**Background**

A rental firm hires out laser cleaning stations to mould shops, foundries and repair yards, which use them to strip rust, paint and residue. Each unit moves to a new site every few weeks and is run by people who did not choose it. The firm needs a floor-standing six-axis laser cleaning robot on a pedestal, complete with its scanning head. The laser, servo drives and safety circuits come in a separate cabinet.

**Goals**

- Point the beam straight down at work 1.6 m from the robot's vertical axis, with the work 0.4 to 1.2 m above the floor, over at least 300° around the robot.
- With the arm still, clean a field of 80 × 80 mm with a spot of 1 mm or less, and keep 140 mm free between head and work.
- Carry 6 kg at the tool face.
- Swing through half a turn in 2 s with the arm stretched and the head on.
- Repeat a position within 0.2 mm.
- Catch a main axis that overruns at full speed, at either end, without damage to the structure.
- Hold still when power fails.
- Let one fitter reset all six axes without measuring instruments, and change any single cable alone.

**Constraints**

- 200 units a year.
- At most 300 kg, on 600 × 600 mm of floor, and 2.1 m high when parked.
- Tool face to ISO 9409-1-40-4-M6; robot safety to ISO 10218-1.
- 220 V supply.
- Laser: 1064 nm, up to 300 W, through a fibre of 0.1 mm core and NA 0.12 with a D80 plug.
- Indoor use, in abrasive dust.
- The maker is a machine builder with turning, milling, sheet-metal, welding, printing and painting shops. Its regular suppliers cover mouldings, forgings, extrusions, castings, gears, optics and drives.

# The design

**What the brief asks of the arm**

The beam must point down at 1.6 m while the work height varies by 0.8 m. The high work is the harder case, because the wrist then stands far above the shoulder. The main loads are gravity on the stretched arm, the half-turn in 2 s, and an axis running into its end at full speed.

**Reaching 1.6 m**

1. **A 520 mm pedestal.** The shoulder then stands 520 + 142 + 293 = 955 mm above the floor. With the arm straight on the floor it would be at 435 mm, and the beam would reach only about 1.26 m over work 1.2 m high.

2. **Links of 575 and 645 mm.** The forearm axis lies 220 mm above the elbow. From the shoulder to the wrist centre the arm stretches 575 + √(645² + 220²) = 1,257 mm.

3. **The head on a long bracket.** Hung directly under the flange, the head would reach about 1.2 m over the highest work. Longer castings would close that gap, but they add weight far from the shoulder. A milled aluminium bracket of about 1.6 kg puts the beam 529 mm ahead of the flange axis, and the reach becomes 1.78 m. The price is a larger moment on the wrist and less free turning of J4 and J6.

**Getting thirteen cables through the joints**

4. **A hollow waist.** A motor on the J1 axis would be simpler, but the cables would then have to loop outside a joint that turns 340°. I put the motor beside the axis. A 22-tooth pinion drives a 77-tooth wheel on a hollow 32.5:1 cycloidal reducer, 114:1 in all. A steel tube of 39 mm bore carries the cables up the middle.

5. **J2 and J3 on their axes.** The cables for the links beyond pass beside these joints, nearly all in conduits, so each motor can sit directly behind its 121:1 cycloidal reducer.

6. **Wrist motors in the forearm.** A 150 W motor is 124 mm long without its shaft. The wrist is 128 mm wide and already holds the J6 reducer and its bevel gears. Both motors therefore lie in the forearm and drive through toothed belts. The wrist's four cables pass through the hollow J4 unit and twist over about 370 mm.

**Drives against loads**

Estimated link masses give these figures. The head and bracket weigh about 4 kg, centred 0.31 m from the J6 axis.

| Axis | Needed, N m | Rated, N m | Basis of the need |
|---|---|---|---|
| J1 | 370 | 490 | 61 kg m² to 140°/s in 0.4 s |
| J2 | 450 | 690 | arm level, 6 kg at flange |
| J3 | 150 | 230 | the same |
| J4 | 13 | 39 | head to the side |
| J5 | 14 | 22 | 4 × 9.81 × 0.33, plus the wrist |
| J6 | 12 | 15.8 | 4 × 9.81 × 0.31 |

J2's rating is 7.16 N m × 121 × 0.8. J1, J4 and J5 are held to their reducers' ratings. The reducers' own angular-contact or crossed roller bearings carry the tilting loads; at J5 a ball bearing in the far fork arm shares them.

**Iron below the elbow, aluminium above**

7. Base, turret and lower arm are ductile iron, for stiffness and to survive the stops. Elbow, forearm and wrist are A356. The elbow casting weighs about 8 kg; in iron it would be about 21 kg, all of it hanging on J2.

8. The lower arm is a closed box with walls of about 7 mm or more. J1's peak of 1,225 N m twists it at about 1,225,000 / (2 × 6,500 × 7) = 13 MPa. Three hand holes of 56 × 68 mm reach the clips and the earth screw. One long window would turn the box into an open channel, which is weak in torsion.

**Catching a runaway axis**

9. The waist has to turn 340°, so a fixed block would take too much of the circle. A lug under the turret instead pushes a slide along a 25 mm rod into one of two polyurethane tubes, and meets it at about 171° either way. I size both halves for 40 kN. The lug's root then sees 40,000 × 8 / (20 × 24² / 6) = 167 MPa; common ductile irons yield at 250 MPa or more. The lug pushes 33 mm beside the rod's axis and 22 mm above it, though, and how far that bends the rod has to be worked out before release.

10. J2 and J3 each have a polyurethane block at the backward end, sized for 60 and 25 kN. J2's cast shelf sees about 60,000 × 30 / (47 × 38² / 6) = 160 MPa, and J3's, in aluminium, 25,000 × 21 / (39 × 34² / 6) = 70 MPa. A356 yields at about 165 MPa in temper T6, which the elbow's drawing must call for. The forward ends have no block and rely on the controller.

**A small head with a large field**

11. Two f 40 lenses act as one of f 21 and turn the fibre's cone into a beam of 2 × 21 × 0.12 = 5 mm.

12. The scan objective has f 162. Mirrors swinging ±8° move the beam ±16°, so the field is 2 × 162 × 0.279 = 90 mm. The spot is 0.1 × 162 / 21 = 0.8 mm. An f 100 lens would cover only 56 mm; f 254 would give a 1.2 mm spot.

13. A window under a screwed ring protects the lenses and can be changed without touching them.

**Made for rental**

14. Every axis has a 6 mm slot in both of its links. A stepped key in both slots sets zero. It is to be cut from 6 mm ground flat steel and to come with the unit's tools; it isn't in the model yet. The slots' floors differ by 12, 13, 16, 8, 21 and 3 mm from J1 to J6, so the key has a step for each axis. At J2 and J3 the reducer's flange lies between the two slots and stands 4 and 3 mm above the slot's floor in the turret and in the elbow. There the key is cut back by 5 mm between its ends, to pass over the flange.

15. Connector pins release from the rear, so one cable can be drawn out alone. Two cells keep the encoders' turn counts, and one can be changed while the other holds.

**Making 200 a year**

- **Large links:** sand castings. They give closed, cored shapes without the tooling of die casting. They ask for 1 to 2° of draft on most walls and 2.5 mm of stock on machined faces.
- **Pedestal:** laser-cut plates welded to square tube, with the robot's threads and dowel holes made after welding.
- **Lids and motor plates:** laser-cut sheet, except the head's lid, which is milled. The belts' motor plates have slots for tensioning.
- **Flanges, tubes, pulleys and optical barrels:** turned, with related seats cut in one chucking where they must run true.
- **Bracket, holder and scan housing:** milled from 6061.
- **J1 gears:** hobbed and case-hardened 16MnCr5.
- **Bought:** motors with brakes, reducers, belts, bearings, seals, buffers, galvanometers, lenses, connectors.

**Assembly**

1. Weld, drill, paint and anchor the pedestal.
2. Fit the J1 reducer and wheel to the turret, join the base, and push the cable tube in from below. Bolt this unit to the pedestal.
3. Fit the J1 and J2 drives, then the lower arm.
4. Build the elbow with its J3 and J4 drives, fit it, then the forearm.
5. Slide the wrist into the fork. Push the J5 unit in from one side, the J6 unit from the flange's end, and last the trunnion from the other side.
6. Fit the wrist motors and tension the belts.
7. Pull the cables from the motor ends, then close the covers.
8. Build the head in clean air, fit it, align the galvanometers and set the zeros.

Belts are reached behind the forearm covers and the elbow's rear cover. Each buffer can be changed alone.

**Check against the brief**

- **Reach 1.6 m:** met; 1.78 m over work at 1.2 m, 1.92 m at 0.4 m.
- **300° around:** met, 340°.
- **Field, spot, free distance:** met by calculation; 90 × 90 mm, 0.8 mm, 160 mm.
- **6 kg at the tool face:** met for holding torque on every axis, with the load in place of the head and its centre within 0.2 m of the tool face's middle. J5 is the tightest, at 6 × 9.81 × 0.3 + 1 = 19 of 22 N m; moving it at full speed is to be tested.
- **Half-turn in 2 s:** about 1.7 s by calculation; to be tested.
- **0.2 mm repeatability:** to be tested. Backlash in the waist gears accounts for ±0.04 mm at the beam.
- **Overrun:** missed in part. J1 is caught both ways, provided its rod proves strong enough, J2 and J3 only backward. Before release, both need a buffer and stop at the forward end too, sized for full speed; the model still lacks these. What has to be worked out is where they stand clear of the conduits, and how the upright's 12 mm wall and the aluminium elbow take the blow.
- **Holding without power:** every arm motor has a brake, which must hold 450 / 121 = 3.7 N m at J2; to be tested.
- **Zeroing and single cables:** met by layout; the stepped key has still to be added to the model and made.
- **Mass:** specified at 270 kg, which is about what the links add up to. This is under 300 kg; to be weighed.
- **Floor and height:** met; the foot is 500 × 500 mm, with the connectors 54 mm beyond it at the back, and the height is 1.85 m.
- **Tool face, supply and fibre plug:** met; four M6 on a 40 mm circle, 220 V motors and a D80 socket.
- **300 W of laser:** the socket is rated for it. The scan mirrors' rating has to be had from their supplier, and the head's heating measured.
- **Dust:** to be tested.
- **ISO 10218-1:** to be assessed.

Weak spots still open:

- With the fibre fitted, the controller is set to hold J4 to ±150° and J6 to ±160°; beyond that the head can meet the elbow. Both limits are to be tried at low speed first.
- With the head on and another 6 kg at the flange, a fast move may ask about 47 N m of J5, whose peak is 43. With that load the controller is set to three quarters of the full acceleration. About 14 + 6 × 9.81 × 0.1 = 20 N m of the 47 is weight, so J5 then sees 20 + 0.75 × 27 = 40 N m. That is close to the peak for estimated masses: the torque is to be measured before release, and the acceleration lowered further if it comes out higher.
- The corners of the lower arm's hand holes get a strain test on the first arm, before release.
- The first castings of both forearm covers are to be sectioned for voids, also before release.

design.py (build123d, millimetres) builds the pieces and their assembly, and ends with product, the parts list, where each made piece names the folder of its shop programs. Its other words: bodies: what moves as one, the first standing still; joins: how the copies of a body hold; joints: a tree, each at 0 in the pose drawn; couples: gears, screws, belts and cables; cables: drawn only; order: each copy with the way it comes from, and how far; show: about six seconds of the product at work; stands: false if it is held, hung or bolted down; mounted: what a wall, door or bench holds; in_place: wound, tied or threaded where it sits; yearly: how many are made in a year; spec: the ratings, loads, sizes and flows of such a product; drives: what moves each axis; tools: tool points with their payload; unit: two parts of one bought reducer or screw. Part 1 of 6:

FILE: design.py
"""Six-axis laser cleaning robot on a pedestal. The arm points along -y; J2, J3 and J5 lie along x."""
import math
from collections import namedtuple
from functools import cache

from build123d import *


# Axes
BASE_Z = 520  # mounting face above the floor
TURRET_Z = 142  # lower edge of the turret's skirt above the mounting face
J2_OUT, J2_UP = 150, 293  # shoulder from the J1 axis and from the skirt's edge
ARM_L = 575
J4_UP, FOREARM_L = 220, 645  # forearm axis above the elbow; wrist centre ahead of it
FLANGE_DOWN = 100
LEAN, PITCH, WRIST_TILT = 2.5, 2, 1.5

STOCK = 2.5  # on the machined faces of castings
DRAFT = 1.5
BLEND = 8  # where the bodies of a casting meet
LEAD_IN = 0.5
EDGE_BREAK = 0.3  # on cut edges that a hand meets
PITCHES = {2: 0.4, 2.5: 0.45, 3: 0.5, 4: 0.7, 5: 0.8, 6: 1, 8: 1.25, 10: 1.5, 12: 1.75, 16: 2}
FINE_PITCH = {14: 0.5, 57: 1}  # the optics' retaining rings
TAP_DRILL = {2: 1.6, 2.5: 2.05, 3: 2.5, 4: 3.3, 5: 4.2, 6: 5, 8: 6.8, 10: 8.5, 12: 10.2, 16: 14}
CLEAR = {2: 2.4, 2.5: 2.9, 3: 3.4, 4: 4.5, 5: 5.5, 6: 6.6, 8: 9, 10: 11, 12: 13.5, 16: 18}
COUNTERBORE = {2.5: 5, 3: 6, 4: 8, 5: 10, 6: 11, 8: 15, 10: 18}
DRILL_POINT = 118

# Pedestal
FLOOR_W, FLOOR_T, FLOOR_R = 500, 15, 20
ANCHOR_NEAR, ANCHOR_FAR = 150, 220
COLUMN_W, COLUMN_WALL, COLUMN_R = 300, 8, 30
TOP_W, TOP_T, TOP_R = 350, 20, 15
TOP_HOLE = 120
RIB_T, RIB_L, RIB_H = 10, 70, 90
FOOT_BOLTS = 300

# Base
BASE_R, BASE_H, BASE_WALL, BASE_DRAFT = 156, 148, 8, 1.2
FOOT_T, FOOT_EDGE, FOOT_RIB_H, FOOT_RIB_T, FOOT_RIB_OFF = 20, 62, 62, 12, 38
BOX_W, BOX_BACK, BOX_LOW, BOX_HIGH, BOX_RIM = 244, 276, 26, 120, 16
BASE_DECK, BASE_DECK_T = 94, 12

# Turret
SKIRT_R, SKIRT_H, SKIRT_WALL = 165, 23, 8
DRUM_R, DECK_Z, DECK_T, DRUM_WALL = 152, 90, 9, 7
TAIL_W, TAIL_BACK, TAIL_R, TAIL_LIP = 270, 256, 25, 5
SHOULDER_R, SHOULDER_NEAR, SHOULDER_FAR = 111, -96, -28
SHOULDER_COLLAR, SHOULDER_STEP = 34, 4  # the housing steps down behind the collar that takes the reducer
# rows of the upright: height, far side, front, back, radius at the near front corner, radius at the far corners
UPRIGHT = [(68, 68, -134, -30, 48, 22), (125, 52, -162, -43, 26, 18), (180, 22, -200, -48, 14, 14), (232, -32, -232, -66, 8, 8)]
UPRIGHT_BLEND, UPRIGHT_RIB_W, UPRIGHT_RIB_H = 14, 12, 5  # a rib runs down the far edge of its front
CHEST_NEAR, CHEST_FAR, CHEST_FRONT, CHEST_BACK, CHEST_Z, CHEST_WALL = -120, 42, -38, 31, 153, 8
CHEST_TIE_FAR, CHEST_TIE_T, CHEST_TIE_BLEND = 32, 14, 5  # chest and upright share one wall: its far end at the top, its depth, its blend into the upright
J1_LUG_W, J1_LUG_H, J1_LUG_IN, J1_LUG_OUT = 24, 14, 157, 177  # the lug under the skirt's front, which meets the stop
DECK_BOSS_D, DECK_BOSS_AT = 30, (122, -57)

# Lower arm
ARM_IN, ARM_CREASE, ARM_HUB = -163, -205, -149
ARM_R2, ARM_R3 = 90, 72
ARM_WAIST = ((66, 110), (58, 470))  # half depth and height at the two ends of the beam
ARM_FACET = 26
ARM_SIDE = [(-186, -100), (-198, 0), (-213, 50), (-261, 88), (-237, 492), (-187, 540), (-180, 660)]
ARM_WALL, ARM_FLOOR = 7, -176
ARM_RECESS2, ARM_RECESS3 = 74, 60
ARM_WINDOW = (56, 68, 24)  # over each clip and the earth screw: width, length, corner; between them the beam is a closed box
ARM_COVER, ARM_COVER_W, ARM_COVER_SCREWS = (93, 488), 68, (106, 476)
Lug = namedtuple("Lug", "front back z tip heel foot pad")  # the lugs of the back stops
ARM_LUGS, ARM_LUG_H, ARM_PAD_H, LUG_GUSSET = [Lug(-34, 10, 137, -101, -101, -58, -187), Lug(-15, 12, 438, -122, -106, -50, -181)], 38, 62, 30
MARK_W, MARK_H, MARK_L, MARK_ANGLES = 22, 8, 11, (3, 16)  # the lugs that carry zero slots

# Elbow
BARREL_R, BARREL_BACK, BARREL_FRONT, BARREL_WALL = 78, 0, -185, 9
HUB_R, HUB_NEAR, HUB_FAR = 96, -102, -26
NECK_W, NECK_LOW, NECK_FRONT, NECK_WALL = 128, 82, -180, 9
NECK_FLUTE, NECK_FLUTE_DEEP = (-34, 12, 90, 134), 14  # the recess in its front: near edge, far edge, foot, top
# rows of the web under the neck: height, near side, far side, front, back
WEDGE = [(-44, -90, -48, -80, -12), (26, -84, 18, -134, -12), (NECK_LOW + 6, -60, 14, -176, -12)]
GLAND_PAD_X, GLAND_Y, GLAND_Z = -72, -48, 146
GLAND_PAD_W, GLAND_PAD_R, GLAND_PAD_SLOPE, GLAND_PAD_ROOT = 66, 10, 12, 4 - NECK_W / 2

# Forearm: u runs back from the wrist centre, h up from the J4 axis
FORK_IN, FORK_OUT, FORK_R = 66, 94, 64
FORK_GAP_HALF = FORK_IN + 0.5
FORK_SIDE = [(30, -52, 0), (250, 8, 60), (450, 11, 6), (450, 70, 20), (372, 106, 40), (243, 105, 60), (20, 56, 0)]
BRIDGE_FRONT = 160
BELLY = [(420, 40, 0), (420, -45, 0), (365, -35, 200), (270, -27, 300), (BRIDGE_FRONT - 2, -27, 0), (BRIDGE_FRONT - 2, 40, 0)]
ROOT_FRONT, ROOT_BACK, ROOT_BLEND = 416, 458, 56
ARCH_R, ARCH_CROWN = 92, -21
COVER_SIDE = [(30, -45, 0), (250, 15, 60), (432, 19, 8), (432, 72, 20), (368, 100, 40), (243, 99, 60), (20, 50, 0)]
COVER_R, COVER_H, COVER_SLOPE, COVER_T, COVER_RIM = 60, 18, 14, 4, 11.5

# Wrist
WRIST_R, WRIST_CUP_R, WRIST_HALF, WRIST_CUP_TO = 44, 48, 64, -33
SNOUT_R, RING_R, RING_FROM, RING_TO = 42, 54, 52, 74
WRIST_PAD, WRIST_PAD_OUT = (36, 8), 46  # the flat pad on its front: width, top
CAP_D, CAP_TO = 106, 93
ADAPTER_D, ADAPTER_FROM, ADAPTER_TO = 100, 94, 113

# Bracket and head: f runs forward from the J6 axis, d down from the wrist centre
BRACKET_T, BRACKET_THIN, BRACKET_SLOPE = 20, 12, (70, 290)
BRACKET_PLAN = [(-52, 50), (60, 50), (250, 22), (310, 22), (350, 25), (496, 25)]  # f, half width
HOLDER_FROM, HOLDER_TO, HOLDER_W, HOLDER_TOP, HOLDER_STEP, HOLDER_NECK_TOP, HOLDER_NECK_W = 360, 498, 50, 94, 446, 86, 47
HEAD_TO, HEAD_W, HEAD_TOP, HEAD_LOW, HEAD_PLATE_T = 580, 74, 68, 132, 5
BEAM_D, BEAM_X, BEAM_F = 110, -10, 529  # the beam's height, its side on the way in, and where it leaves
LENS_D, LENS_TO, LENS_BEVEL, LENS_BEVEL_FROM = 64, 191, 36, 2
HEAD_FRONT_T, HEAD_LID_T, HEAD_WALL, HEAD_R = 3, 3, 7, 2
GALVO_CAP, GALVO_CAP_TOP, GALVO_CAP_WALL = (36, 36), 52, 3  # the raised box over the upright galvanometer
HOLDER_CAP, HOLDER_CAP_NECK, HOLDER_CAP_TOP, HOLDER_CAP_T, NECK_SCREW_F = (372, 443), (386, 430, 36), 79, 8, 419
HOLDER_GROOVES, HOLDER_GROOVE_W, HOLDER_GROOVE_DEEP = (99, 105, 111), 2.5, 1

# Bought drives
Motor = namedtuple("Motor", "square flange pilot pilot_h pcd m shaft shaft_l key body brake length cap")
MOTOR_130 = Motor(130, 14, 110, 5, 145, 8, 22, 55, 6, 126, 156, 187, 84)
MOTOR_80 = Motor(80, 8, 70, 3, 90, 6, 19, 35, 6, 72, 100, 120, 44)
MOTOR_60 = Motor(60, 7, 50, 3, 70, 5, 14, 30, 0, 92, 126, 152, 54)
MOTOR_40 = Motor(40, 5, 30, 2.5, 46, 4, 8, 25, 0, 70, 102, 124, 36)
SHAFT_FLAT = 0.5
# seat on z = 0: flange and output above it, pilot below
Cycloid = namedtuple("Cycloid", "od flange pcd n pilot pilot_h rear body out_z out_d out_pcd out_n")
REDUCER_1 = Cycloid(222, 20, 208, 8, 182, 16, 16, 182, 52, 150, 118, 9)
REDUCER_2 = Cycloid(222, 20, 204, 16, 190, 15, 27, 186, 57, 160, 116, 12)
REDUCER_3 = Cycloid(190, 18, 175, 16, 160, 12, 14, 154, 51, 128, 92, 8)
Wave = namedtuple("Wave", "od flange pcd m body depth out_z out_d out_pcd out_m bore shaft in_d in_z in_pcd")
WAVE_25 = Wave(115, 9, 102, 4, 90, 27.5, 21, 76, 57, 4, 29, 35, 42, 33.5, 35.5)
WAVE_17 = Wave(84, 7, 74, 3, 64, 28.5, 20, 54, 40, 3, 19, 24, 32, 35.5, 25.5)
RATIOS = {"J1": 32.5, "J2": 121, "J3": 121, "J4": 50, "J5": 80, "J6": 50}
THIN_60, THIN_65, BEARING_6900 = (60, 78, 10), (65, 85, 10), (10, 22, 6)
SEAL_45, SEAL_50 = (45, 62, 8), (50, 72, 8)
PILOT_PLAY, DRIVE_PLAY = 0.04, 0.02  # come off the spigot; the second on motors and cycloidal units, whose gears must run true within 0.03
BEARING_GRIP, SMALL_BEARING_GRIP, DOWEL_GRIP = 0.02, 0.01, 0.03  # M7 seats, m5 journals; dowels' holes are reamed under size
BEARING_SLIDE = 0.02  # G6 seats: the outer rings of the thin bearings slide in and float
SQUEEZE, GROOVE_WIDE = 0.2, 1.4  # of an O-ring's cord
OUTPUT_RING, OUTPUT_GROOVE = (66, 3.5), (70, 5)  # under each cycloidal output: bore and cord; the groove's middle diameter and width

# Stops. Every buffer is polyurethane of 95 Shore A, and is squeezed along its length by about 40 % when the stretched arm runs into it at full speed with the drive at its peak.
# J1, 182 J in a stroke of 30: the lug drives a slide along a rod, either way, into one of two tubes that lie in a trough on the connector box
J1_STOP_Y, J1_STOP_Z, ROD_D, ROD_L, ROD_SET_X, STOP_TUBE_D, STOP_TUBE_L = 200, 112, 25, 236, 108, 50, 80
SLIDE_L, SLIDE_R, SLIDE_HALF, SLIDE_BLEND, SLIDE_NOSE, SLIDE_NOSE_TO, SLIDE_PLAY = 40, 27, 44, 9, 26, -18, 1.5
TROUGH_R, TROUGH_L, TROUGH_WALL = 33, 196, 7  # it leaves the tubes room to swell, and pre-stresses them by about 1
# J2, 170 J in 28, and J3, 43 J in 12: a block on a steel plate, between a lug of the lower arm and a cast anvil; J2's sits on the anvil, J3's on the lug
Buffer = namedtuple("Buffer", "wide deep long x screws")
BUFFER_2, BUFFER_3, BUFFER_PLATE, BUFFER_THREAD = Buffer(48, 42, 70, -124, ((-13, 0), (13, 0))), Buffer(30, 38, 36, -121, ((0, -9), (0, 9))), 4, 10
Anvil = namedtuple("Anvil", "tip web far front back face thin thick")
J2_ANVIL, J3_ANVIL, DRIVER_HOLE = Anvil(-149, -94, -50, -38, 9, 222, 16, 38), Anvil(-136, -100, -50, 115, 154, 50.5, 10, 34), 8
J2_WEB, J3_WEB = [(-70, 184), (-70, 226), (-46, 274)], [(40, 84.5), (90, -15)]  # where the anvils' webs end in their housings
# Each joint has a milled slot in both of its links, which a stepped key enters at the axis's zero
ZERO_W, ZERO_DEEP, ZERO_L, J1_ZERO = 6, 4, 8, 315
DRESS_M, DRESS_THREAD = 6, 12  # in turret, elbow and forearm, for the holders of the fibre's sleeve
EARTH_M, EARTH_THREAD, EARTH_BOSS, EARTH_SPOT = 5, 10, 14, 18  # each earth screw has a flat seat that is masked and stays bare
PLUG_M = 8  # the holes by which castings are clamped on the mill are plugged afterwards

# Inside the base and the waist
J1_SEAT, J1_RING_R, J1_CEILING = 10, 114, 66  # in the turret
J1_VAULT, J1_VAULT_BACK = (50, 81, 79), 30
J1_OUT_Z = TURRET_Z + J1_SEAT - REDUCER_1.out_z  # in the base
BASE_UNDER, BASE_PAD_D, BASE_PILOT = 78, 170, 4
GEAR_M, WHEEL_TEETH, PINION_TEETH, BACKLASH = 2, 77, 22, 0.1
TOOTH_THINNING = BACKLASH / 2  # wheel and pinion each give half of the pair's backlash
TOOTH_FOOT = 0.15  # in modules: the hob leaves each flank so much wider at the root
J1_MOTOR_Y, J1_MOTOR_Z, MOTOR_PAD_W = GEAR_M * (WHEEL_TEETH + PINION_TEETH) / 2, 95, 122
WHEEL_Z, WHEEL_W, WHEEL_HUB_D, WHEEL_PCD, STEM_FLANGE_D, STEM_BORE = 42, 16, 66, 80, 94, 49
PINION_Z, PINION_W, PINION_L, PINION_HUB_D, PINION_ROOM = 39.5, 22, 49.5, 34, 62
J1_SEAL_Z = J1_CEILING + THIN_60[2] + 1
TUBE_BORE, TUBE_PILOT, TUBE_FLANGE_D, TUBE_FLANGE_T, TUBE_PCD, TUBE_L = 39, 50, 78, 6, 64, 152
BASE_DOWELS, BASE_CLAMP_PCD = [(123, -157), (-123, -157)], 240
BASE_DOWEL_D, BASE_DOWEL_SLOT = 10, 12  # the base takes the first dowel in a reamed hole, the second in a slot
TURRET_CLAMPS = [(100, 225), (-100, 225), (129, 0), (-110, 130)]
PLATE_T, PLATE_SIZE, PLATE_SCREWS = 6, (238, 86), (222, 64)
BATTERY_WINDOW, BATTERY_LID, BATTERY_LID_T, BATTERY_SCREWS = (84, 62), (90, 86), 2, (60, 74)
BUNDLE_Y, BUNDLES, BASE_EARTH_PCD, BOX_FLOOR_T, OUTER_EARTH = 175, {"power": 22, "encoder": 15}, 144, 10, (60, 267)
CONNECTOR_X, CONNECTOR_D, CONNECTOR_SQ, CONNECTOR_HOLES = 72, 42, 51, 39.7  # MIL-DTL-5015 shell 28
BOARD_SIZE, BOARD_T, BOARD_R, BOARD_HOLES, BOARD_HOLE_D = (80, 58), 1.6, 2, (72, 50), 3.2
STANDOFF_D, STANDOFF_H, CELL_ROWS, HOLDER_PEGS = 4.2, 8, (13, -7), (23.25, 6, 2.65)
BOARD_PLUGS = [(x, -22) for x in range(-25, 26, 10)]  # an outlet for each encoder, J1 to J6
EARTH_BAR, EARTH_BAR_UNDER, EARTH_BAR_HOLES, EARTH_BAR_PITCH, EARTH_BAR_WAY = (60, 10, 10), 28, 52, 5, 3.2
EARTH_WAYS = ("J3", "J5", "J6", "arm", "pin", "J4", "J2", "J1", "base")  # each conductor has a screw of its own
Entry = namedtuple("Entry", "at hole ways")  # a split cable entry; the motors' plugs pass the hole in the sheet
CHEST_ENTRY = Entry((10, -2.5), 40, {"J1 power": (5, 7), "J2 power": (5, -5), "J1 encoder": (-4, 11), "J2 encoder": (-4, -9)})
ENTRY_RIM, ENTRY_T = 2.5, 4
POWER_D, ENCODER_D, EARTH_D, CORE_D = {"J1": 9, "J2": 9, "J3": 7, "J4": 6, "J5": 5, "J6": 5}, 5, 3, 2
CHEST_GLAND_Z, CHEST_LID_T = 121, 2
CHEST_SCREWS = [(x, y) for x in (-113, -40, 35) for y in (-31, 24)]
J1_PORTS = [(62, 16), (-70, 43)]  # inlet and vent of the gear room; from there the grease sinks through the reducer to the drain in the base
DRAIN_ANGLE, DRAIN_Z, DRAIN_R, DRAIN_WELL, DRAIN_RIB, DRAIN_M, DRAIN_PITCH, DRAIN_THREAD = 20, 89.5, 26, 10, 20, 12, 1.5, 13
J2_WALL, J2_MOTOR_X, J2_ROOM_D, J2_RECESS_D, J2_PORTS, J2_PORT_X = -66, -44, 172, 178, (90, 22.5), -73
Fitting = namedtuple("Fitting", "square holes neck length conduit bundle")
FITTING_LOW, FITTING_HIGH = Fitting(52, 40, 40, 24, 30, 20.5), Fitting(52, 40, 43, 10, 25, 19)
FITTING_T = 5

# Inside the lower arm
ARM_PILOT, ARM_SINK, ARM_COVER_T = 4, 10.5, 1.5
ARM_CLIPS, CLIP_SEAT, CLIP_Y, CLIP_REACH, CLIP_T = (160, 420), -190, 18, 25, 2
ARM_EARTH_Z = 260

# Inside the elbow
J3_WALL, J3_MOTOR_X, J3_RECESS_D, J3_PORT_X = -87, -72, 112, -88
J3_PLUG_NOTCH = (-35, 32)  # in the hub's rim, for the power plug: floor, width
MOTOR_THREAD = {"J2": 13, "J3": 10}  # blind, so that no grease passes the O-rings
J4_SEAT, J4_WALL_T, J4_BELT_Y, J4_MOTOR_Y, LEDGE_X = -140, 23, -106, -86, 36
J4_PLATE, J4_PLATE_SCREWS, LEDGE_PAD = (102, 62, 5), (88, 20), (33, 14)
J4_FLANGE_TO, J4_FLANGE_D, J4_FLANGE_T, J4_SPOOL_D, J4_SPOOL_BORE, J4_DISC_T, J4_FLANGE_PCD = -210, 100, 14, 82, 68, 8, 86
J4_TUBE_D, J4_TUBE_BORE, J4_TUBE_BACK, J4_TUBE_COLLAR, J4_TUBE_PCD = 27, 23, -92, (48, 3), 40
ELBOW_COVER_T, ELBOW_ENTRY = 2, Entry((-38, 186), 25, {"J3 power": (0, -4), "J3 encoder": (0, 5)})
GASKET, GASKET_T, GASKET_GRIP = (70, 72, 12), 2, 0.4
HUB_CORNER = (33, 96)  # the cover stands clear of the hub
THIN_ENTRY, GLAND_HOLE = 16.5, 40  # the thin cable beside the conduit

# Belts, HTD 5M, 9 wide
BELT_PITCH, BELT_W, BELT_LAND, BELT_BACK = 5, 9, 0.57, 1.15
GROOVE_W, GROOVE_DEEP = 3.4, 2.2
J4_TEETH, J5_TEETH, J6_TEETH = (36, 30, 70), (30, 30, 130), (20, 20, 140)  # driven pulley, motor pulley, belt
PULLEY_HUB_L, PULLEY_FLANGE_T, PULLEY_FACE, RING_PULLEY_W, RING_PULLEY_SEAT = 7.5, 1.2, 10.6, 11, 5.5

# Inside the forearm and wrist
ROOM_SIDE = [(416, -13, 4), (416, 74, 12), (368, 98, 30), (244, 97, 50), (170, 81, 8), (170, -13, 6)]
ROOM_HALF, ROOM_WIDE, ROOM_WIDE_FROM = 58, 70, 22
POCKET_X, SEAT_X, BELT_X = 80, 78, 97.5
ROOT_RECESS_D, ROOT_RECESS, ROOT_HOLE_D = 136, 20, 28
ROOT_POCKET, ROOT_WASHER = (16, 3), (6.4, 14, 1.5)  # cored seats; conical washers spread the screws' 8 kN and take up what the seats settle
ACCESS, BRIDGE_WINDOW, BRIDGE_PLATE, BRIDGE_SCREWS = (346, 402, 34, 72), (100, -7, 47), (112, -14, 60, 2), (96, 54)
J5_BELT_ANGLE, J6_BELT_ANGLE = 13.2, 10.6
WRIST_PLATE, WRIST_PLATE_SCREWS, WRIST_PLATE_TRAVEL, MOTOR_WINDOW = (96, 44, 5), 74, 2.5, (52, 48)
COVER_SCREWS = [(48, 50), (243, 92.5), (352, 93.5), (420, 25.5), (275, 21.5), (58, -31)]
COVER_SCREW_SEAT, COVER_STOCK = 8, 1.5
FOREARM_HOLES = [(90, 15), (200, 22), (345, 80)]  # to clamp the casting by; those in the fork are plugged
WRIST_BUNDLE, WRIST_CLIP_U = 13, 215
J5_SEAT, J5_RING_PLAY, J5_RING_FLANGE, J5_RING_PCD = -62, 0.08, (108, 7), 97
FORK_BORE = THIN_65[1] + BEARING_SLIDE  # in line through both arms
J5_OUT = J5_SEAT + WAVE_17.out_z
WRIST_CUP_D, WRIST_CHAMBER, WRIST_WALL_TO, WAVE_PILOT = 87, 48, -35, 2
J6_SEAT, J6_POCKET_D, J6_THROAT, CAP_PCD, CAP_PLAY = -64, 85, 40, 96, 0.15
BEARING_X, TRUNNION_TO, TRUNNION_FLANGE_D, TRUNNION_SPIGOT, TRUNNION_NOSE, TRUNNION_PCD = 69, 82.5, 70, 8, (30, 30), 56
MITRE_M, MITRE_TEETH, MITRE_FACE, MITRE_BACK, MITRE_HUB, MITRE_BORE, MITRE_SCREW = 1.25, 20, 5.5, 23, 18, 8, 19.3
STUB_T, STUB_TIP = 5, 10.5
FLANGE_D, FLANGE_PCD, FLANGE_RECESS, FLANGE_DOWEL = 50, 40, (25, 6), 6  # ISO 9409-1-40-4-M6
FLANGE_M, FLANGE_SCREWS, FLANGE_SINK, OUTPUT_DOWEL = 4, 8, (7.5, 4.5), (5, 12)  # to the J6 reducer: screws evenly spaced between the tool's holes, and a diamond pin
ADAPTER_PCD, BRACKET_PIN_ANGLES = 78, (0, 165)  # unevenly spaced, so that the bracket fits one way only
DOWEL_L, DOWEL_HOLE = 16, 10
DOWEL_SLOT = 8  # the second dowel of a pair stands in a slot that points at the first
DIAMOND_LAND, DIAMOND_FLANK, DIAMOND_PLAY = 1.2, 30, 0.02  # of the J6 output's locating pin

# Inside the head
HOLDER_SCREWS, HOLDER_PINS = [(x, f) for x in (4, 18) for f in (386, 460)], [(10, 370), (10, 486)]
HOLDER_CAP_SCREWS, HEAD_SCREWS, BRACKET_DRESS = [(0, 394), (0, 424)], [(18.5, 98), (18.5, 113)], [(-10, 300), (-10, 318)]
CABLE_GRIP, CABLE_GRIP_SIZE = [(4, 381), (21, 422)], (8, 7)  # the groove in which the cap clamps the scanner's cable
BRACKET_SINKS, HOLDER_CAP_SINK, HOLDER_BORE = (7, 5.5), 5, 12
SOCKET_FLANGE, SOCKET_HOLES, SOCKET_SPIGOT = (26, 21, 4), (20, 15), (14, 6)
SOCKET_THREAD, FERRULE = (11, 9), (4, 15)  # D80 fibre connector: coupling nut M11 x 1, ferrule 4
OPTIC_D, HOLDER_SPIGOT, HOLDER_SET = 18, 6, 378
COLLIMATOR_L, COLLIMATOR_FOCUS, COLLIMATOR_SPACER, COLLIMATOR_THREAD, COLLIMATOR_RING_L = 34, 17, 2, 14, 8  # the focus lies so far before the first lens
GALVO_D, GALVO_L, GALVO_TAIL, GALVO_REACH, GALVO_SWING = 14, 27, 4, 12, 8
GALVO_FLANGE, GALVO_SCREWS, GALVO_POCKET = (27, 16, 3), [(-10, 0), (10, 0)], (22, 76, 126)
MIRROR_W, X_MIRROR_L, Y_MIRROR_L = 13, 9, 16  # for a beam of up to 7 mm; the second is longer by the sweep of the first
CHAMBER_D, CHAMBER_X, CHAMBER_TOP, BAY_LOW, BAY_FROM = 32, -4, 100, 88, 539
CARD, CARD_F, CARD_HOLES, SCAN_PLUG_AT = (52, 22, 6), 556, 44, (555, 79.5)
# Lenses: centre thickness, radii (negative: hollow towards the laser; 0: flat) and the diameters within their flat lands
Lens = namedtuple("Lens", "d t radii clear")
# Collimator, f 21, of two lenses of f 40: the laser's fibre (core 0.1, NA 0.12) gives a 5 mm beam; lenses and mirrors pass NA 0.16 whole
COLLIMATOR_LENS = Lens(12, 3, (0, -18), (9.6, 9.6))
# f-theta objective, f 162: a spot of 0.8 in a field of 90 x 90, 160 below the barrel. No face's reflection comes to a focus on a mirror or in glass: all stay over a fifth of the beam's width.
SCAN_LENSES = [Lens(42, 12, (-26, -34.5), (27, 38)), Lens(52, 9, (-130, -67), (38, 48)), Lens(52, 8, (0, -115), (48, 48))]
FTHETA_GAP, FTHETA_SEAT, LENS_COLLAR, LENS_SPIGOT, LENS_PLAY, LENS_CORD = 5.5, 158, (48, 11.5), 2, 0.08, 2
WINDOW_D, WINDOW_T, WINDOW_CLEAR, WINDOW_THREAD, WINDOW_RING_L, LENS_MOUTH, LENS_PCD = 55, 2, 52, 57, 7, 61, 58


# ---------------------------------------------------------------- sketch and feature helpers
LOW = (Align.CENTER, Align.CENTER, Align.MIN)


def sin(a):
    return math.sin(math.radians(a))


def cos(a):
    return math.cos(math.radians(a))


def tan(a):
    return math.tan(math.radians(a))


def ring(pcd, n, start=0, at=(0, 0)):
    """Points on a bolt circle."""
    return [(at[0] + pcd / 2 * cos(start + 360 * k / n), at[1] + pcd / 2 * sin(start + 360 * k / n)) for k in range(n)]


def corners(w, h, at=(0, 0)):
    return [(at[0] + a * w / 2, at[1] + b * h / 2) for a, b in ((1, 1), (-1, 1), (-1, -1), (1, -1))]


def mirrored(points):
    return [(x, -y) for x, y in points]


def face_at(origin, out, x=None):
    """The plane of a face, with its normal out of the metal."""
    return Plane(origin, x_dir=x or ((0, 1, 0) if out[0] else (1, 0, 0)), z_dir=out)


def outline(points, discs=(), blend=0):
    """A face through points (x, y, corner radius), joined to discs (x, y, r) by a blend."""
    if sum(a[0] * b[1] - a[1] * b[0] for a, b in zip(points, [*points[1:], points[0]])) < 0:
        points = points[::-1]
    with BuildSketch(mode=Mode.PRIVATE) as shape:
        Polygon(*[p[:2] for p in points], align=None)
        for x, y, r in (p for p in points if len(p) > 2 and p[2]):
            fillet(shape.vertices().sort_by_distance((x, y, 0))[0], r)
        for x, y, r in discs:
            inward = shape.face().center() - Vector(x, y)
            with Locations(Location((x, y), math.degrees(math.atan2(inward.Y, inward.X)))):
                Circle(r)
        if blend:
            ways = lambda v: [e.tangent_at(Vector(v)) for e in shape.edges() if e.distance_to(v) < 1e-5]
            fillet([v for v in shape.vertices() if len(w := ways(v)) == 2 and abs(w[0].dot(w[1])) < 0.9999
                    and any(abs(math.hypot(v.X - x, v.Y - y) - r) < 1e-4 for x, y, r in discs)], blend)
    return shape.face()


def oblong(x0, x1, y0, y1, r):
    return outline([(x0, y0, r), (x1, y0, r), (x1, y1, r), (x0, y1, r)])


def inset(face, by):
    return Face(face.outer_wire().offset_2d(-by))


def prism(face, plane, height, taper=0, mode=Mode.ADD):
    """Extrudes a face from a plane, narrowing by the taper."""
    return extrude(plane * face, abs(height), dir=plane.z_dir * math.copysign(1, height), taper=taper, mode=mode)


def turned(points, plane=Plane.XY, mode=Mode.ADD):
    """Revolves a profile (r, z, corner radius) about the plane's normal."""
    side = Plane(plane.origin, x_dir=plane.x_dir, z_dir=-plane.y_dir)
    return revolve(side * outline(points), Axis(plane.origin, plane.z_dir), mode=mode)


def boss(plane, d, height, taper=DRAFT, edge=0, mode=Mode.ADD):
    return turned([(0, 0), (d / 2, 0), (d / 2 - abs(height) * tan(taper), height, edge), (0, height)], plane, mode)


def at_level(edges, axis, value):
    """The edges that lie wholly at one value along X, Y or Z."""
    return [e for e in edges if all(abs(getattr(e @ t, axis) - value) < 1e-3 for t in (0, 0.3, 0.7))]


def cut(tool, plane, points):
    add([plane * Pos(*at) * tool for at in points], mode=Mode.SUBTRACT)


def point_length(d):
    return d / 2 / tan(DRILL_POINT / 2)


def drilled(plane, points, d, depth, above=0):
    """Holes whose full diameter reaches the depth."""
    cut(turned([(0, above), (d / 2, above), (d / 2, -depth), (0, -depth - point_length(d))], mode=Mode.PRIVATE), plane, points)


def sunk(plane, points, d, depth, above=0):
    """Flat-bottomed holes."""
    cut(turned([(0, above), (d / 2, above), (d / 2, -depth), (0, -depth)], mode=Mode.PRIVATE), plane, points)


def tap_drill_depth(m, depth):
    return depth + 2 * PITCHES[m]


def tapped(plane, points, m, depth):
    """Blind threads, drilled two pitches deeper."""
    r, end = TAP_DRILL[m] / 2, tap_drill_depth(m, depth)
    cut(turned([(0, 0), (m / 2, 0), (m / 2, -depth), (r, -depth), (r, -end), (0, -end - point_length(2 * r))], mode=Mode.PRIVATE), plane, points)


def counterbored(plane, points, m, sink, depth, above=0):
    sunk(plane, points, CLEAR[m], depth)
    sunk(plane, points, COUNTERBORE[m], sink, above)


def bored(plane, d, depth, at=(0, 0), lead=LEAD_IN):
    """A seat with a lead-in."""
    r = d / 2
    cut(turned([(0, 0), (r + lead, 0), (r, -lead), (r, -depth), (0, -depth)], mode=Mode.PRIVATE), plane, [at])


def broken_mouths(plane, points, d, size=EDGE_BREAK):
    r = d / 2 + size
    cut(turned([(0, -r), (r + LEAD_IN, LEAD_IN), (0, LEAD_IN)], mode=Mode.PRIVATE), plane, points)


def squeezed(cord):
    return (1 - SQUEEZE) * cord


def output_groove(plane):
    """For the O-ring that keeps a reducer's grease from the screws of its output."""
    (d, w), deep = OUTPUT_GROOVE, squeezed(OUTPUT_RING[1])
    turned([((d - w) / 2, 0), ((d + w) / 2, 0), ((d + w) / 2, -deep), ((d - w) / 2, -deep)], plane, Mode.SUBTRACT)


def motor_ring(motor):
    """Bore and cord of the O-ring round a motor's pilot."""
    return motor.pilot, motor.pilot_h / 2


def motor_ring_step(motor):
    bore, cord = motor_ring(motor)
    return bore + 2 * GROOVE_WIDE * cord, squeezed(cord)


def sealed_seat(plane, motor, depth):
    """A motor's seat, with a step at its mouth for the O-ring."""
    sunk(plane, [(0, 0)], motor.pilot, depth)
    sunk(plane, [(0, 0)], *motor_ring_step(motor))


def faced(plane, shape, above=STOCK + 4):
    """Takes the stock off a face: a diameter, or an outline."""
    if isinstance(shape, Face):
        prism(shape, plane, above, mode=Mode.SUBTRACT)
    else:
        sunk(plane, [(0, 0)], shape, 0, above)


PORT_M, PORT_SPOT, PORT_THREAD, PORT_RING_T = 8, 14, 9, 1  # grease ports, M8 x 1


def port_seat(plane):
    boss(plane, PORT_SPOT, 6, -20, mode=Mode.SUBTRACT)


def grease_port(plane, depth):
    sunk(plane, [(0, 0)], PORT_M, PORT_THREAD)
    drilled(plane, [(0, 0)], PORT_M - 1, depth)


def slot_face(length, width, at=(0, 0), angle=0):
    with BuildSketch(mode=Mode.PRIVATE) as shape:
        with Locations(at):
            SlotOverall(length, width, rotation=angle)
    return shape.face()


def centred(w, h, r, at=(0, 0)):
    return oblong(at[0] - w / 2, at[0] + w / 2, at[1] - h / 2, at[1] + h / 2, r)


def level(z, up=1):
    return face_at((0, 0, z), (0, 0, up))


Zero = namedtuple("Zero", "plane r angle length")


def zero_path(mark):
    """From the air to the middle of the slot's round end."""
    return [ring(2 * r, 1, mark.angle)[0] for r in (mark.r + ZERO_W, mark.r - ZERO_DEEP + ZERO_W / 2)]


def slot_between(start, end, width):
    a, b = Vector(*start), Vector(*end)
    return slot_face((b - a).length + width, width, (a + b) / 2, math.degrees(math.atan2(b.Y - a.Y, b.X - a.X)))


def zero_slot(mark):
    prism(slot_between(*zero_path(mark), ZERO_W), mark.plane, -mark.length, mode=Mode.SUBTRACT)


def earth_point(plane):
    faced(plane, EARTH_SPOT, STOCK + 1)
    tapped(plane, [(0, 0)], EARTH_M, EARTH_THREAD)


def involute_flank(teeth, backlash):
    """Radius and half angle of a tooth from its foot to its tip, in modules; 20 degrees."""
    base = teeth / 2 * cos(20)
    roll = lambda r: math.sqrt((r / base) ** 2 - 1) - math.acos(base / r)
    low = max(base, teeth / 2 - 1)
    return [(r, (math.pi / 2 - backlash) / teeth + roll(teeth / 2) - roll(r)) for r in (low + (teeth / 2 + 1 - low) * k / 4 for k in range(5))]


def gear_face(module, teeth):
    """A spur gear with a tooth on +x."""
    flank, root = involute_flank(teeth, TOOTH_THINNING / module), teeth / 2 - 1.25
    polar = lambda r, a: (module * r * math.cos(a), module * r * math.sin(a))
    edges, step = [], 2 * math.pi / teeth
    for k in range(teeth):
        rise, fall = [polar(r, k * step - a) for r, a in flank], [polar(r, k * step + a) for r, a in flank[::-1]]
        foot, following = flank[0][1] + TOOTH_FOOT / root, polar(flank[0][0], (k + 1) * step - flank[0][1])
        floor = [polar(root, k * step + foot), polar(root, (k + 1) * step - foot)]
        edges += [Edge.make_spline([Vector(p) for p in rise]), Edge.make_three_point_arc(rise[-1], polar(flank[-1][0], k * step), fall[0]),
                  Edge.make_spline([Vector(p) for p in fall]), Edge.make_line(fall[-1], floor[0]), Edge.make_line(*floor), Edge.make_line(floor[1], following)]
    return Face(Wire(edges))


def pitch_r(teeth):
    return teeth * BELT_PITCH / (2 * math.pi)


def pulley_grooves(teeth, plane, width):
    """HTD grooves, the first on +x."""
    reach = pitch_r(teeth) - BELT_LAND - GROOVE_DEEP
    cut_one = prism(slot_face(10, GROOVE_W, (reach + 5, 0)), Plane.XY, width, mode=Mode.PRIVATE)
    add([plane * Rot(0, 0, 360 * k / teeth) * cut_one for k in range(teeth)], mode=Mode.SUBTRACT)


def belt_centres(teeth):
    r1, r2, c = pitch_r(teeth[0]), pitch_r(teeth[1]), teeth[2] * BELT_PITCH / 2
    for _ in range(8):
        a = math.asin((r1 - r2) / c)
        c = (teeth[2] * BELT_PITCH - r1 * (math.pi + 2 * a) - r2 * (math.pi - 2 * a)) / (2 * math.cos(a))
    return c


def belt_point(teeth, s, h):
    """The point s along the loop, clockwise from the top of the driven pulley, and h outside the pitch line."""
    r1, r2, c = pitch_r(teeth[0]), pitch_r(teeth[1]), belt_centres(teeth)
    a = math.asin((r1 - r2) / c)
    run, wrap = c * math.cos(a), r2 * (math.pi - 2 * a)
    if s < run:
        return (r1 + h) * math.sin(a) + s * math.cos(a), (r1 + h) * math.cos(a) - s * math.sin(a)
    if s < run + wrap:
        t = math.pi / 2 - a - (s - run) / r2
        return c + (r2 + h) * math.cos(t), (r2 + h) * math.sin(t)
    if (s := s - run - wrap) < run:
        return c + (r2 + h) * math.sin(a) - s * math.cos(a), -(r2 + h) * math.cos(a) - s * math.sin(a)
    t = a - math.pi / 2 - (s - run) / r1
    return (r1 + h) * math.cos(t), (r1 + h) * math.sin(t)


def pulley_phases(teeth):
    """The angles at which the driven pulley and the motor's have a groove under a tooth of the belt."""
    c = belt_centres(teeth)
    x1, y1 = belt_point(teeth, (teeth[2] - 2.5) * BELT_PITCH, 0)
    x2, y2 = belt_point(teeth, (c // BELT_PITCH + 3.5) * BELT_PITCH, 0)
    return math.degrees(math.atan2(y1, x1)), math.degrees(math.atan2(y2, x2 - c))


# ---------------------------------------------------------------- outer bodies of the castings, with their stock
@cache
def base_body():
    half = TOP_W / 2
    with BuildPart() as base:
        boss(Plane.XY.offset(-STOCK), 2 * BASE_R, BASE_H + STOCK, BASE_DRAFT, 3)
        foot = outline([(60, 110), (half - FOOT_EDGE, half, 10), (half, half, TOP_R), (half, half - FOOT_EDGE, 10), (110, 60)])
        rib = outline([(120, -STOCK), (196, -STOCK), (195, FOOT_T + 3, 4), (148, FOOT_RIB_H), (120, FOOT_RIB_H)])
        for turn in range(0, 360, 90):
            prism(foot, Plane.XY.rotated((0, 0, turn)).offset(-STOCK), FOOT_T + 2 * STOCK, 2)
            for side in (-1, 1):
                middle = Plane(Rot(0, 0, turn + 45) * Pos(0, side * FOOT_RIB_OFF, 0) * Rot(90, 0, 0))
                section = outline([(-FOOT_RIB_T / 2 - 2, -STOCK), (FOOT_RIB_T / 2 + 2, -STOCK), (FOOT_RIB_T / 2 - 1, FOOT_RIB_H + 5), (1 - FOOT_RIB_T / 2, FOOT_RIB_H + 5)])
                across = Plane(Rot(0, 0, turn + 45) * Pos(100, side * FOOT_RIB_OFF, 0) * Plane.YZ.location)
                add(prism(rib, middle.offset(-20), 40, mode=Mode.PRIVATE) & prism(section, across, 120, mode=Mode.PRIVATE))
        with BuildPart(mode=Mode.PRIVATE) as box:
            prism(oblong(-BOX_W / 2, BOX_W / 2, 40, BOX_BACK + 10, 6), Plane.XY.offset(BOX_LOW), BOX_HIGH - BOX_LOW, DRAFT)
            fillet(at_level(box.edges(), "Z", BOX_HIGH), 4)
            split(bisect_by=Plane.XZ.offset(-BOX_BACK))
        add(box.part)
        cheek = outline([(J1_STOP_Y + side * half, z, r) for side, half, z, r in ((-1, TROUGH_R, BOX_HIGH - 6, 0), (1, TROUGH_R, BOX_HIGH - 6, 0),
                                                                                  (1, SLIDE_R - 8, J1_STOP_Z + SLIDE_R, 10), (-1, SLIDE_R - 8, J1_STOP_Z + SLIDE_R, 10))])
        sides = prism(oblong(-BOX_W / 2, BOX_W / 2, 40, BOX_BACK, 0), level(BOX_LOW), BASE_H, DRAFT, Mode.PRIVATE)
        add(prism(cheek, Plane.YZ.offset(-BOX_W / 2), BOX_W, mode=Mode.PRIVATE) & sides)  # the trough leaves a cheek of this at each end
    return base.part


def turret_plan(r, grow):
    half = TAIL_W / 2 + grow
    return outline([(-half, 0), (half, 0), (half, TAIL_BACK + grow, TAIL_R + grow), (-half, TAIL_BACK + grow, TAIL_R + grow)], [(0, 0, r)], 60)


def anvil_body(anvil, web, back, lean=0):
    """A shelf beside a housing, and the web that joins them. Its back lies up (1) or down (-1) from its face, which leans about the buffer's middle."""
    behind, face = anvil.face + back * anvil.thick, lambda x: anvil.face - (x - BUFFER_3.x) * tan(lean)
    side = outline([(anvil.tip, face(anvil.tip)), (anvil.far, face(anvil.far)), (anvil.far, behind), (anvil.web, behind), (anvil.tip, anvil.face + back * anvil.thin, 5)])
    with BuildPart(mode=Mode.PRIVATE) as body:
        prism(side, Plane.XZ.offset(-anvil.back), anvil.back - anvil.front)
        prism(outline([(anvil.back, face(anvil.far)), (anvil.back, behind), *web]), Plane.YZ.offset(anvil.web), anvil.far - anvil.web)
    return body.part


def mark_outline(r):
    """A lug on +x, on a rim of that radius."""
    tip, half = r + MARK_H, MARK_W / 2
    return outline([(r - 6, -half - 2), (tip, -half, 1.5), (tip, half, 1.5), (r - 6, half + 2)])


J2_AT = (-J2_OUT, J2_UP)


def upright_body(wall=0):
    """The upright under the shoulder; with a wall, its hollow, which opens to the far side."""
    near, rows = SHOULDER_NEAR + 3 + wall, []
    for z, far, front, back, big, r in UPRIGHT:
        far, front, back = 100 if wall else far, front + 1.3 * wall, back - wall
        rows.append(Pos(0, 0, z) * outline([(near, front, max(big - wall, 6)), (far, front, r), (far, back, r), (near, back, 8)]))
    return loft(rows, mode=Mode.PRIVATE)


def upright_hollow():
    return upright_body(12) & Box(400, 600, UPRIGHT[-1][0] - DECK_Z - 16, align=LOW, mode=Mode.PRIVATE).moved(Pos(0, 0, DECK_Z + 2))


def chest_tie():
    side = outline([(SHOULDER_NEAR + 4, DECK_Z), (CHEST_FAR, DECK_Z), (CHEST_TIE_FAR, CHEST_Z), (SHOULDER_NEAR + 4, CHEST_Z)])
    return prism(side, Plane.XZ.offset(-CHEST_FRONT - CHEST_WALL), CHEST_WALL + CHEST_TIE_T, mode=Mode.PRIVATE)


@cache
def turret_body():
    with BuildPart() as turret:
        prism(turret_plan(SKIRT_R, TAIL_LIP), Plane.XY, SKIRT_H, 2)
        fillet(at_level(turret.edges(), "Z", SKIRT_H), 4)
        prism(turret_plan(DRUM_R, 0), Plane.XY.offset(SKIRT_H - 5), DECK_Z - SKIRT_H + 5, DRAFT)
        fillet(at_level(turret.edges(), "Z", DECK_Z), 12)
        add(upright_body())
        fillet(turret.edges(Select.NEW), UPRIGHT_BLEND)
        r, length = SHOULDER_R - SHOULDER_STEP, SHOULDER_FAR - SHOULDER_NEAR
        shoulder = turned([(0, -STOCK), (SHOULDER_R, -STOCK), (SHOULDER_R, SHOULDER_COLLAR, 9), (r, SHOULDER_COLLAR + 2 * SHOULDER_STEP, 9), (r, length, 8), (0, length)],
                          face_at((SHOULDER_NEAR, *J2_AT), (1, 0, 0), (0, 0, -1)))
        fillet(turret.edges(Select.NEW), BLEND)
        loft([Pos(0, 0, z) * oblong(far - corner - UPRIGHT_RIB_W, far - corner, front - UPRIGHT_RIB_H, front + 8, 4) for z, far, front, _, _, corner in UPRIGHT])
        add(chest_tie())
        fillet(max(at_level(turret.edges(Select.NEW), "Z", CHEST_Z), key=lambda edge: edge.length), CHEST_TIE_BLEND)
        add(upright_hollow() - shoulder, mode=Mode.SUBTRACT)
        prism(oblong(-MOTOR_PAD_W / 2, MOTOR_PAD_W / 2, J1_MOTOR_Y - MOTOR_PAD_W / 2, J1_MOTOR_Y + MOTOR_PAD_W / 2, 8), Plane.XY.offset(DECK_Z - 1), J1_MOTOR_Z - DECK_Z + 1 + STOCK, 3)
        prism(oblong(CHEST_NEAR - STOCK - 2, CHEST_FAR + 2, CHEST_FRONT - 2, CHEST_BACK + 2, 12), Plane.XY.offset(DECK_Z - 10), CHEST_Z - DECK_Z + 10, DRAFT)
        add(anvil_body(J2_ANVIL, J2_WEB, -1))
        lug = oblong(-J1_LUG_W / 2, J1_LUG_W / 2, -J1_LUG_OUT, -J1_LUG_IN, 2)
        prism(lug, Plane.XY, -J1_LUG_H, DRAFT)
        root = outline([(-J1_LUG_OUT, 0), (-J1_LUG_IN, 0), (-J1_LUG_IN, SKIRT_H - 4), (2 - SKIRT_R, SKIRT_H - 4), (-J1_LUG_OUT, 4)])
        add(prism(lug, Plane.XY, SKIRT_H, DRAFT, Mode.PRIVATE) & prism(root, Plane.YZ.offset(-J1_LUG_W), 2 * J1_LUG_W, mode=Mode.PRIVATE))
        boss(face_at((*DECK_BOSS_AT, DECK_Z - 20), (0, 0, 1)), DECK_BOSS_D, 20)
    return turret.part


def arm_plan():
    (w0, z0), (w1, z1) = ARM_WAIST
    half = lambda z: w0 + (w1 - w0) * (z - z0) / (z1 - z0)
    return outline([(-half(0), 0), (half(0), 0), (half(ARM_L), ARM_L), (-half(ARM_L), ARM_L)], [(0, 0, ARM_R2), (0, ARM_L, ARM_R3)], 220)

def arm_beam(wall=0, height=60):
    """The faceted beam between the hubs; with a wall, the room in it."""
    first = ARM_IN - ARM_CREASE - wall * (1 + tan(ARM_FACET / 2))
    with BuildPart(mode=Mode.PRIVATE) as beam:
        plan = inset(arm_plan(), wall) if wall else arm_plan()
        prism(plan, Plane.YZ.offset(ARM_IN - wall), -first, 2)
        extrude(beam.faces().sort_by(Axis.X)[0], height, taper=ARM_FACET)
    return beam.part


def lug_body(lug):
    """The blow comes on its back; a gusset in front leads it into the arm's wall."""
    knee = ARM_IN + (lug.front - lug.foot) * tan(LUG_GUSSET)
    side = outline([(ARM_IN, lug.foot), (knee, lug.front), (lug.tip, lug.front + (lug.tip - knee) * tan(DRAFT)), (lug.heel, lug.back), (ARM_IN, lug.back + 1)])
    block = prism(oblong(lug.foot - 2, lug.back, lug.z - ARM_LUG_H / 2, lug.z + ARM_LUG_H / 2, 3), Plane.YZ.offset(ARM_IN), lug.heel - ARM_IN + 1, DRAFT, Mode.PRIVATE)
    return block & prism(side, level(lug.z - ARM_LUG_H), 2 * ARM_LUG_H, mode=Mode.PRIVATE)


@cache
def arm_body():
    with BuildPart() as arm:
        add(arm_beam())
        side = [(x, z, 25 if 0 <= z < 60 or 520 < z < 600 else 0) for x, z in ARM_SIDE]
        prism(outline([*side, (0, ARM_SIDE[-1][1]), (0, ARM_SIDE[0][1])]), Plane.XZ.offset(-150), 300, mode=Mode.INTERSECT)
        for z, r, below in zip((0, ARM_L), (ARM_R2, ARM_R3), MARK_ANGLES):
            boss(face_at((ARM_IN, 0, z), (1, 0, 0)), 2 * r - 1, ARM_HUB - ARM_IN + STOCK, 2)
            prism(mark_outline(r), face_at((ARM_IN, 0, z), (1, 0, 0), (0, -cos(below), -sin(below))), ARM_HUB - ARM_IN - 1, 2)
        add([lug_body(lug) for lug in ARM_LUGS])
    return arm.part


def both_ways(face, half, taper=DRAFT):
    """A body that narrows to both sides of the parting plane x = 0."""
    one = prism(face, Plane.YZ, half, taper, Mode.PRIVATE)
    return one + one.mirror(Plane.YZ)


@cache
def elbow_body():
    with BuildPart() as elbow:
        add(both_ways(oblong(NECK_FRONT, BARREL_BACK + STOCK + 2, NECK_LOW, J4_UP, 8), NECK_W / 2))
        fillet(at_level(elbow.edges(), "X", NECK_W / 2) + at_level(elbow.edges(), "X", -NECK_W / 2), 5)
        turned([(0, 0), (BARREL_R, 0), (BARREL_R, 240), (0, 240)], face_at((0, 30, J4_UP), (0, -1, 0), (0, 0, 1)))
        fillet(elbow.edges(Select.NEW), BLEND)
        add(both_ways(oblong(BARREL_FRONT - STOCK - 2, BARREL_BACK + STOCK + 1.5, 0, 320, 0), 90), mode=Mode.INTERSECT)
        add(wedge_body())
        fillet(elbow.edges(Select.NEW), BLEND - 2)
        with BuildPart(mode=Mode.PRIVATE) as hub:
            turned([(0, 0), (HUB_R, 0), (HUB_R - 2, HUB_FAR - HUB_NEAR + STOCK, 5), (0, HUB_FAR - HUB_NEAR + STOCK)], face_at((HUB_NEAR - STOCK, 0, 0), (1, 0, 0)))
            prism(oblong(BARREL_BACK, HUB_R, NECK_LOW - 4, HUB_R + 8, 0), Plane.YZ.offset(-HUB_CORNER[0]), HUB_CORNER[0], mode=Mode.SUBTRACT)  # room for the rear cover
        add(hub.part)
        prism(mark_outline(BARREL_R), face_at((0, BARREL_FRONT + 1, J4_UP), (0, 1, 0), (-1, 0, 0)), MARK_L)
        add(anvil_body(J3_ANVIL, J3_WEB, 1, DRAFT))
        add(neck_flute(), mode=Mode.SUBTRACT)
        prism(centred(GLAND_PAD_W, GLAND_PAD_W, GLAND_PAD_R, (GLAND_Y, GLAND_Z)), Plane.YZ.offset(GLAND_PAD_ROOT), GLAND_PAD_X - STOCK - GLAND_PAD_ROOT, GLAND_PAD_SLOPE)
    return elbow.part


def neck_flute(wall=0):
    """The recess in the neck's front; with a wall, the bulge behind it."""
    (near, far, foot, top), floor = NECK_FLUTE, NECK_FRONT + NECK_FLUTE_DEEP + wall
    section = outline([(near - wall - 2, NECK_FRONT - 4), (far + wall + 2, NECK_FRONT - 4), (far + wall / 2 - 7, floor, 6), (near - wall / 2 + 7, floor, 6)])
    return prism(section, level(foot - wall), top - foot + 2 * wall, mode=Mode.PRIVATE)


def wedge_body(wall=0):
    """The web that leads from the hub up to the neck; with a wall, its hollow, which opens into the neck."""
    rows = [Pos(0, 0, z + wall) * oblong(x0 + 1.3 * wall, x1 - wall, y0 + 1.7 * wall, y1 - wall, 5) for z, x0, x1, y0, y1 in WEDGE]
    return loft(rows, ruled=True, mode=Mode.PRIVATE)


def fork_side():
    return outline(FORK_SIDE, [(0, 0, FORK_R)], 12)


@cache
def forearm_body():
    with BuildPart() as forearm:
        add(both_ways(fork_side(), FORK_OUT + STOCK, 1.1))
        add(both_ways(outline(BELLY), FORK_IN, 1.1))
        with BuildPart(mode=Mode.PRIVATE) as root:
            turned([(0, 0), (BARREL_R, 0), (BARREL_R, 60), (0, 60)], face_at((0, ROOT_FRONT - 5, 0), (0, 1, 0), (0, 0, 1)))
            add(both_ways(oblong(ROOT_FRONT - 1, ROOT_BACK + STOCK + 2, -90, 90, 0), 90, 1.1), mode=Mode.INTERSECT)
        with BuildPart(mode=Mode.PRIVATE) as blend:
            turned([(0, 0), (FORK_IN - 2, 0), (BARREL_R - 1, ROOT_BLEND + 4), (0, ROOT_BLEND + 4)], face_at((0, ROOT_FRONT - ROOT_BLEND, 0), (0, 1, 0), (0, 0, 1)))
            Box(2 * FORK_IN - 2, 1000, 200, mode=Mode.SUBTRACT)
        add(blend.part)
        add(fork_gap(), mode=Mode.SUBTRACT)
        add(root.part)
    return forearm.part


def fork_gap():
    """The room between the fork's arms, and the arch under the bridge."""
    with BuildPart(mode=Mode.PRIVATE) as gap:
        prism(oblong(-FORK_GAP_HALF, FORK_GAP_HALF, -100, BRIDGE_FRONT, 12), Plane.XY.offset(-100), 250)
        turned([(0, 0), (ARCH_R, 0), (ARCH_R, ROOT_FRONT - 98), (0, ROOT_FRONT - 98)], face_at((0, 100, ARCH_CROWN - ARCH_R), (0, 1, 0), (0, 0, -1)))
    return gap.part


def cover_side():
    return outline(COVER_SIDE, [(0, 0, COVER_R)], 12)


def cover_body(side):
    with BuildPart(mode=Mode.PRIVATE) as cover:
        prism(cover_side(), Plane.YZ.offset(side * FORK_OUT), side * COVER_H, COVER_SLOPE)
        fillet(at_level(cover.edges(), "X", side * (FORK_OUT + COVER_H)), 2.5)
    return cover.part


@cache
def wrist_body():
    end = WRIST_HALF + STOCK
    with BuildPart() as wrist:
        along = face_at((0, 0, 0), (1, 0, 0), (0, 0, 1))
        turned([(0, -end - 2), (WRIST_R, -end - 2), (WRIST_R, end + 2), (0, end + 2)], along)
        turned([(0, 0), (SNOUT_R - 2, 0), (SNOUT_R, -RING_FROM - 2), (0, -RING_FROM - 2)])
        fillet(wrist.edges(Select.NEW), BLEND / 2)
        turned([(0, -end - 2), (WRIST_CUP_R, -end - 2), (WRIST_CUP_R, WRIST_CUP_TO - 5, 3), (WRIST_R - 1, WRIST_CUP_TO + 5), (0, WRIST_CUP_TO + 5)], along)
        turned([(0, -RING_FROM + 3), (SNOUT_R - 1, -RING_FROM + 3), (RING_R, -RING_FROM, 3), (RING_R, -RING_TO - STOCK - 2), (0, -RING_TO - STOCK - 2)])
        prism(oblong(-WRIST_PAD[0] / 2, WRIST_PAD[0] / 2, -RING_FROM - 8, WRIST_PAD[1], 4), Plane.XZ.offset(WRIST_PAD_OUT - 14), 14, 5)
        half = prism(oblong(-end - 1.2, end + 1.2, -RING_TO - STOCK - 1.2, 60, 0), Plane.XZ, RING_R + 1, 1.2, Mode.PRIVATE)
        add(half + half.mirror(Plane.XZ), mode=Mode.INTERSECT)
    return wrist.part


# ---------------------------------------------------------------- pedestal
ANCHORS = [(x, side * y) for x, y in ((-ANCHOR_NEAR, ANCHOR_FAR), (ANCHOR_FAR, ANCHOR_NEAR)) for side in (-1, 1)]
LEVELLERS = [(-x, y) for x, y in ANCHORS]
FEET = corners(FOOT_BOLTS, FOOT_BOLTS)
COLUMN_L = BASE_Z - TOP_T - FLOOR_T


@cache
def make_floor_plate():
    with BuildPart() as plate:
        prism(centred(FLOOR_W, FLOOR_W, FLOOR_R), Plane.XY, FLOOR_T)
        sunk(level(FLOOR_T), ANCHORS, CLEAR[16], FLOOR_T)
        sunk(level(FLOOR_T), LEVELLERS, 12, FLOOR_T)
    return plate.part


@cache
def make_column():
    with BuildPart() as column:
        with BuildSketch():
            RectangleRounded(COLUMN_W, COLUMN_W, COLUMN_R)
            RectangleRounded(COLUMN_W - 2 * COLUMN_WALL, COLUMN_W - 2 * COLUMN_WALL, COLUMN_R - COLUMN_WALL, mode=Mode.SUBTRACT)
        extrude(amount=COLUMN_L)
    return column.part


def rib_outline():
    return outline([(0, 0), (RIB_L, 0), (RIB_L, 15), (15, RIB_H), (0, RIB_H)])


@cache
def make_rib():
    with BuildPart() as rib:
        prism(rib_outline(), Plane.XY, RIB_T)
    return rib.part


@cache
def make_top_plate():
    with BuildPart() as plate:
        prism(centred(TOP_W, TOP_W, TOP_R), Plane.XY, TOP_T)
        sunk(level(TOP_T), [(0, 0)], TOP_HOLE, TOP_T)
        sunk(level(TOP_T), FEET, 16, TOP_T)
        sunk(level(TOP_T), BASE_DOWELS, BASE_DOWEL_D - DOWEL_GRIP, TOP_T)
    return plate.part


# ---------------------------------------------------------------- base
BOX_MID = (BOX_LOW + BOX_HIGH) / 2
BOX_FACE = face_at((0, BOX_BACK, BOX_MID), (0, 1, 0))
J1_OUTPUT_SCREWS = ring(REDUCER_1.out_pcd, REDUCER_1.out_n)
TUBE_SCREWS = ring(TUBE_PCD, 4, 45)
ROD_AXIS = face_at((0, J1_STOP_Y, J1_STOP_Z), (1, 0, 0))
ROD_MOUTHS = [face_at((side * (BOX_W / 2 - (J1_STOP_Z - BOX_LOW) * tan(DRAFT)), J1_STOP_Y, J1_STOP_Z), (side, 0, 0)) for side in (-1, 1)]
ROD_SET_FACE = face_at((ROD_SET_X, J1_STOP_Y, J1_STOP_Z + SLIDE_R), (0, 0, 1))
DRAIN_WAY = (cos(DRAIN_ANGLE), sin(DRAIN_ANGLE), 0)
DRAIN_MOUTH_R = BASE_R - (DRAIN_Z + STOCK) * tan(BASE_DRAFT)
DRAIN_FACE = face_at((*ring(2 * DRAIN_MOUTH_R, 1, DRAIN_ANGLE)[0], DRAIN_Z), DRAIN_WAY, (0, 0, 1))
DRAIN_PATH, DRAIN_L = [(0, 0), *ring(2 * DRAIN_R, 1, DRAIN_ANGLE)], DRAIN_MOUTH_R - DRAIN_R - 3
BASE_CLAMPS, FOOT_SPOT = ring(BASE_CLAMP_PCD, 4, 45), 36
BASE_CLIPS = [(side * (CONNECTOR_X - CLIP_REACH), BUNDLE_Y) for side in (-1, 1)]  # on the box's floor, in reach from the connector plate
BASE_EARTHS = [face_at((*ring(BASE_EARTH_PCD, 1, 100)[0], BASE_UNDER), (0, 0, -1), (0, 1, 0)), face_at((*OUTER_EARTH, BOX_HIGH + 5), (0, 0, 1))]
BASE_ZERO = Zero(level(BASE_H), BASE_R - 3, J1_ZERO, BASE_H - TURRET_Z + ZERO_L)


def drain_rib():
    """It carries the drain from the pad to the wall."""
    return boss(DRAIN_FACE.offset(-4), DRAIN_RIB, BASE_PAD_D / 2 - DRAIN_MOUTH_R - 4, 0, mode=Mode.PRIVATE)
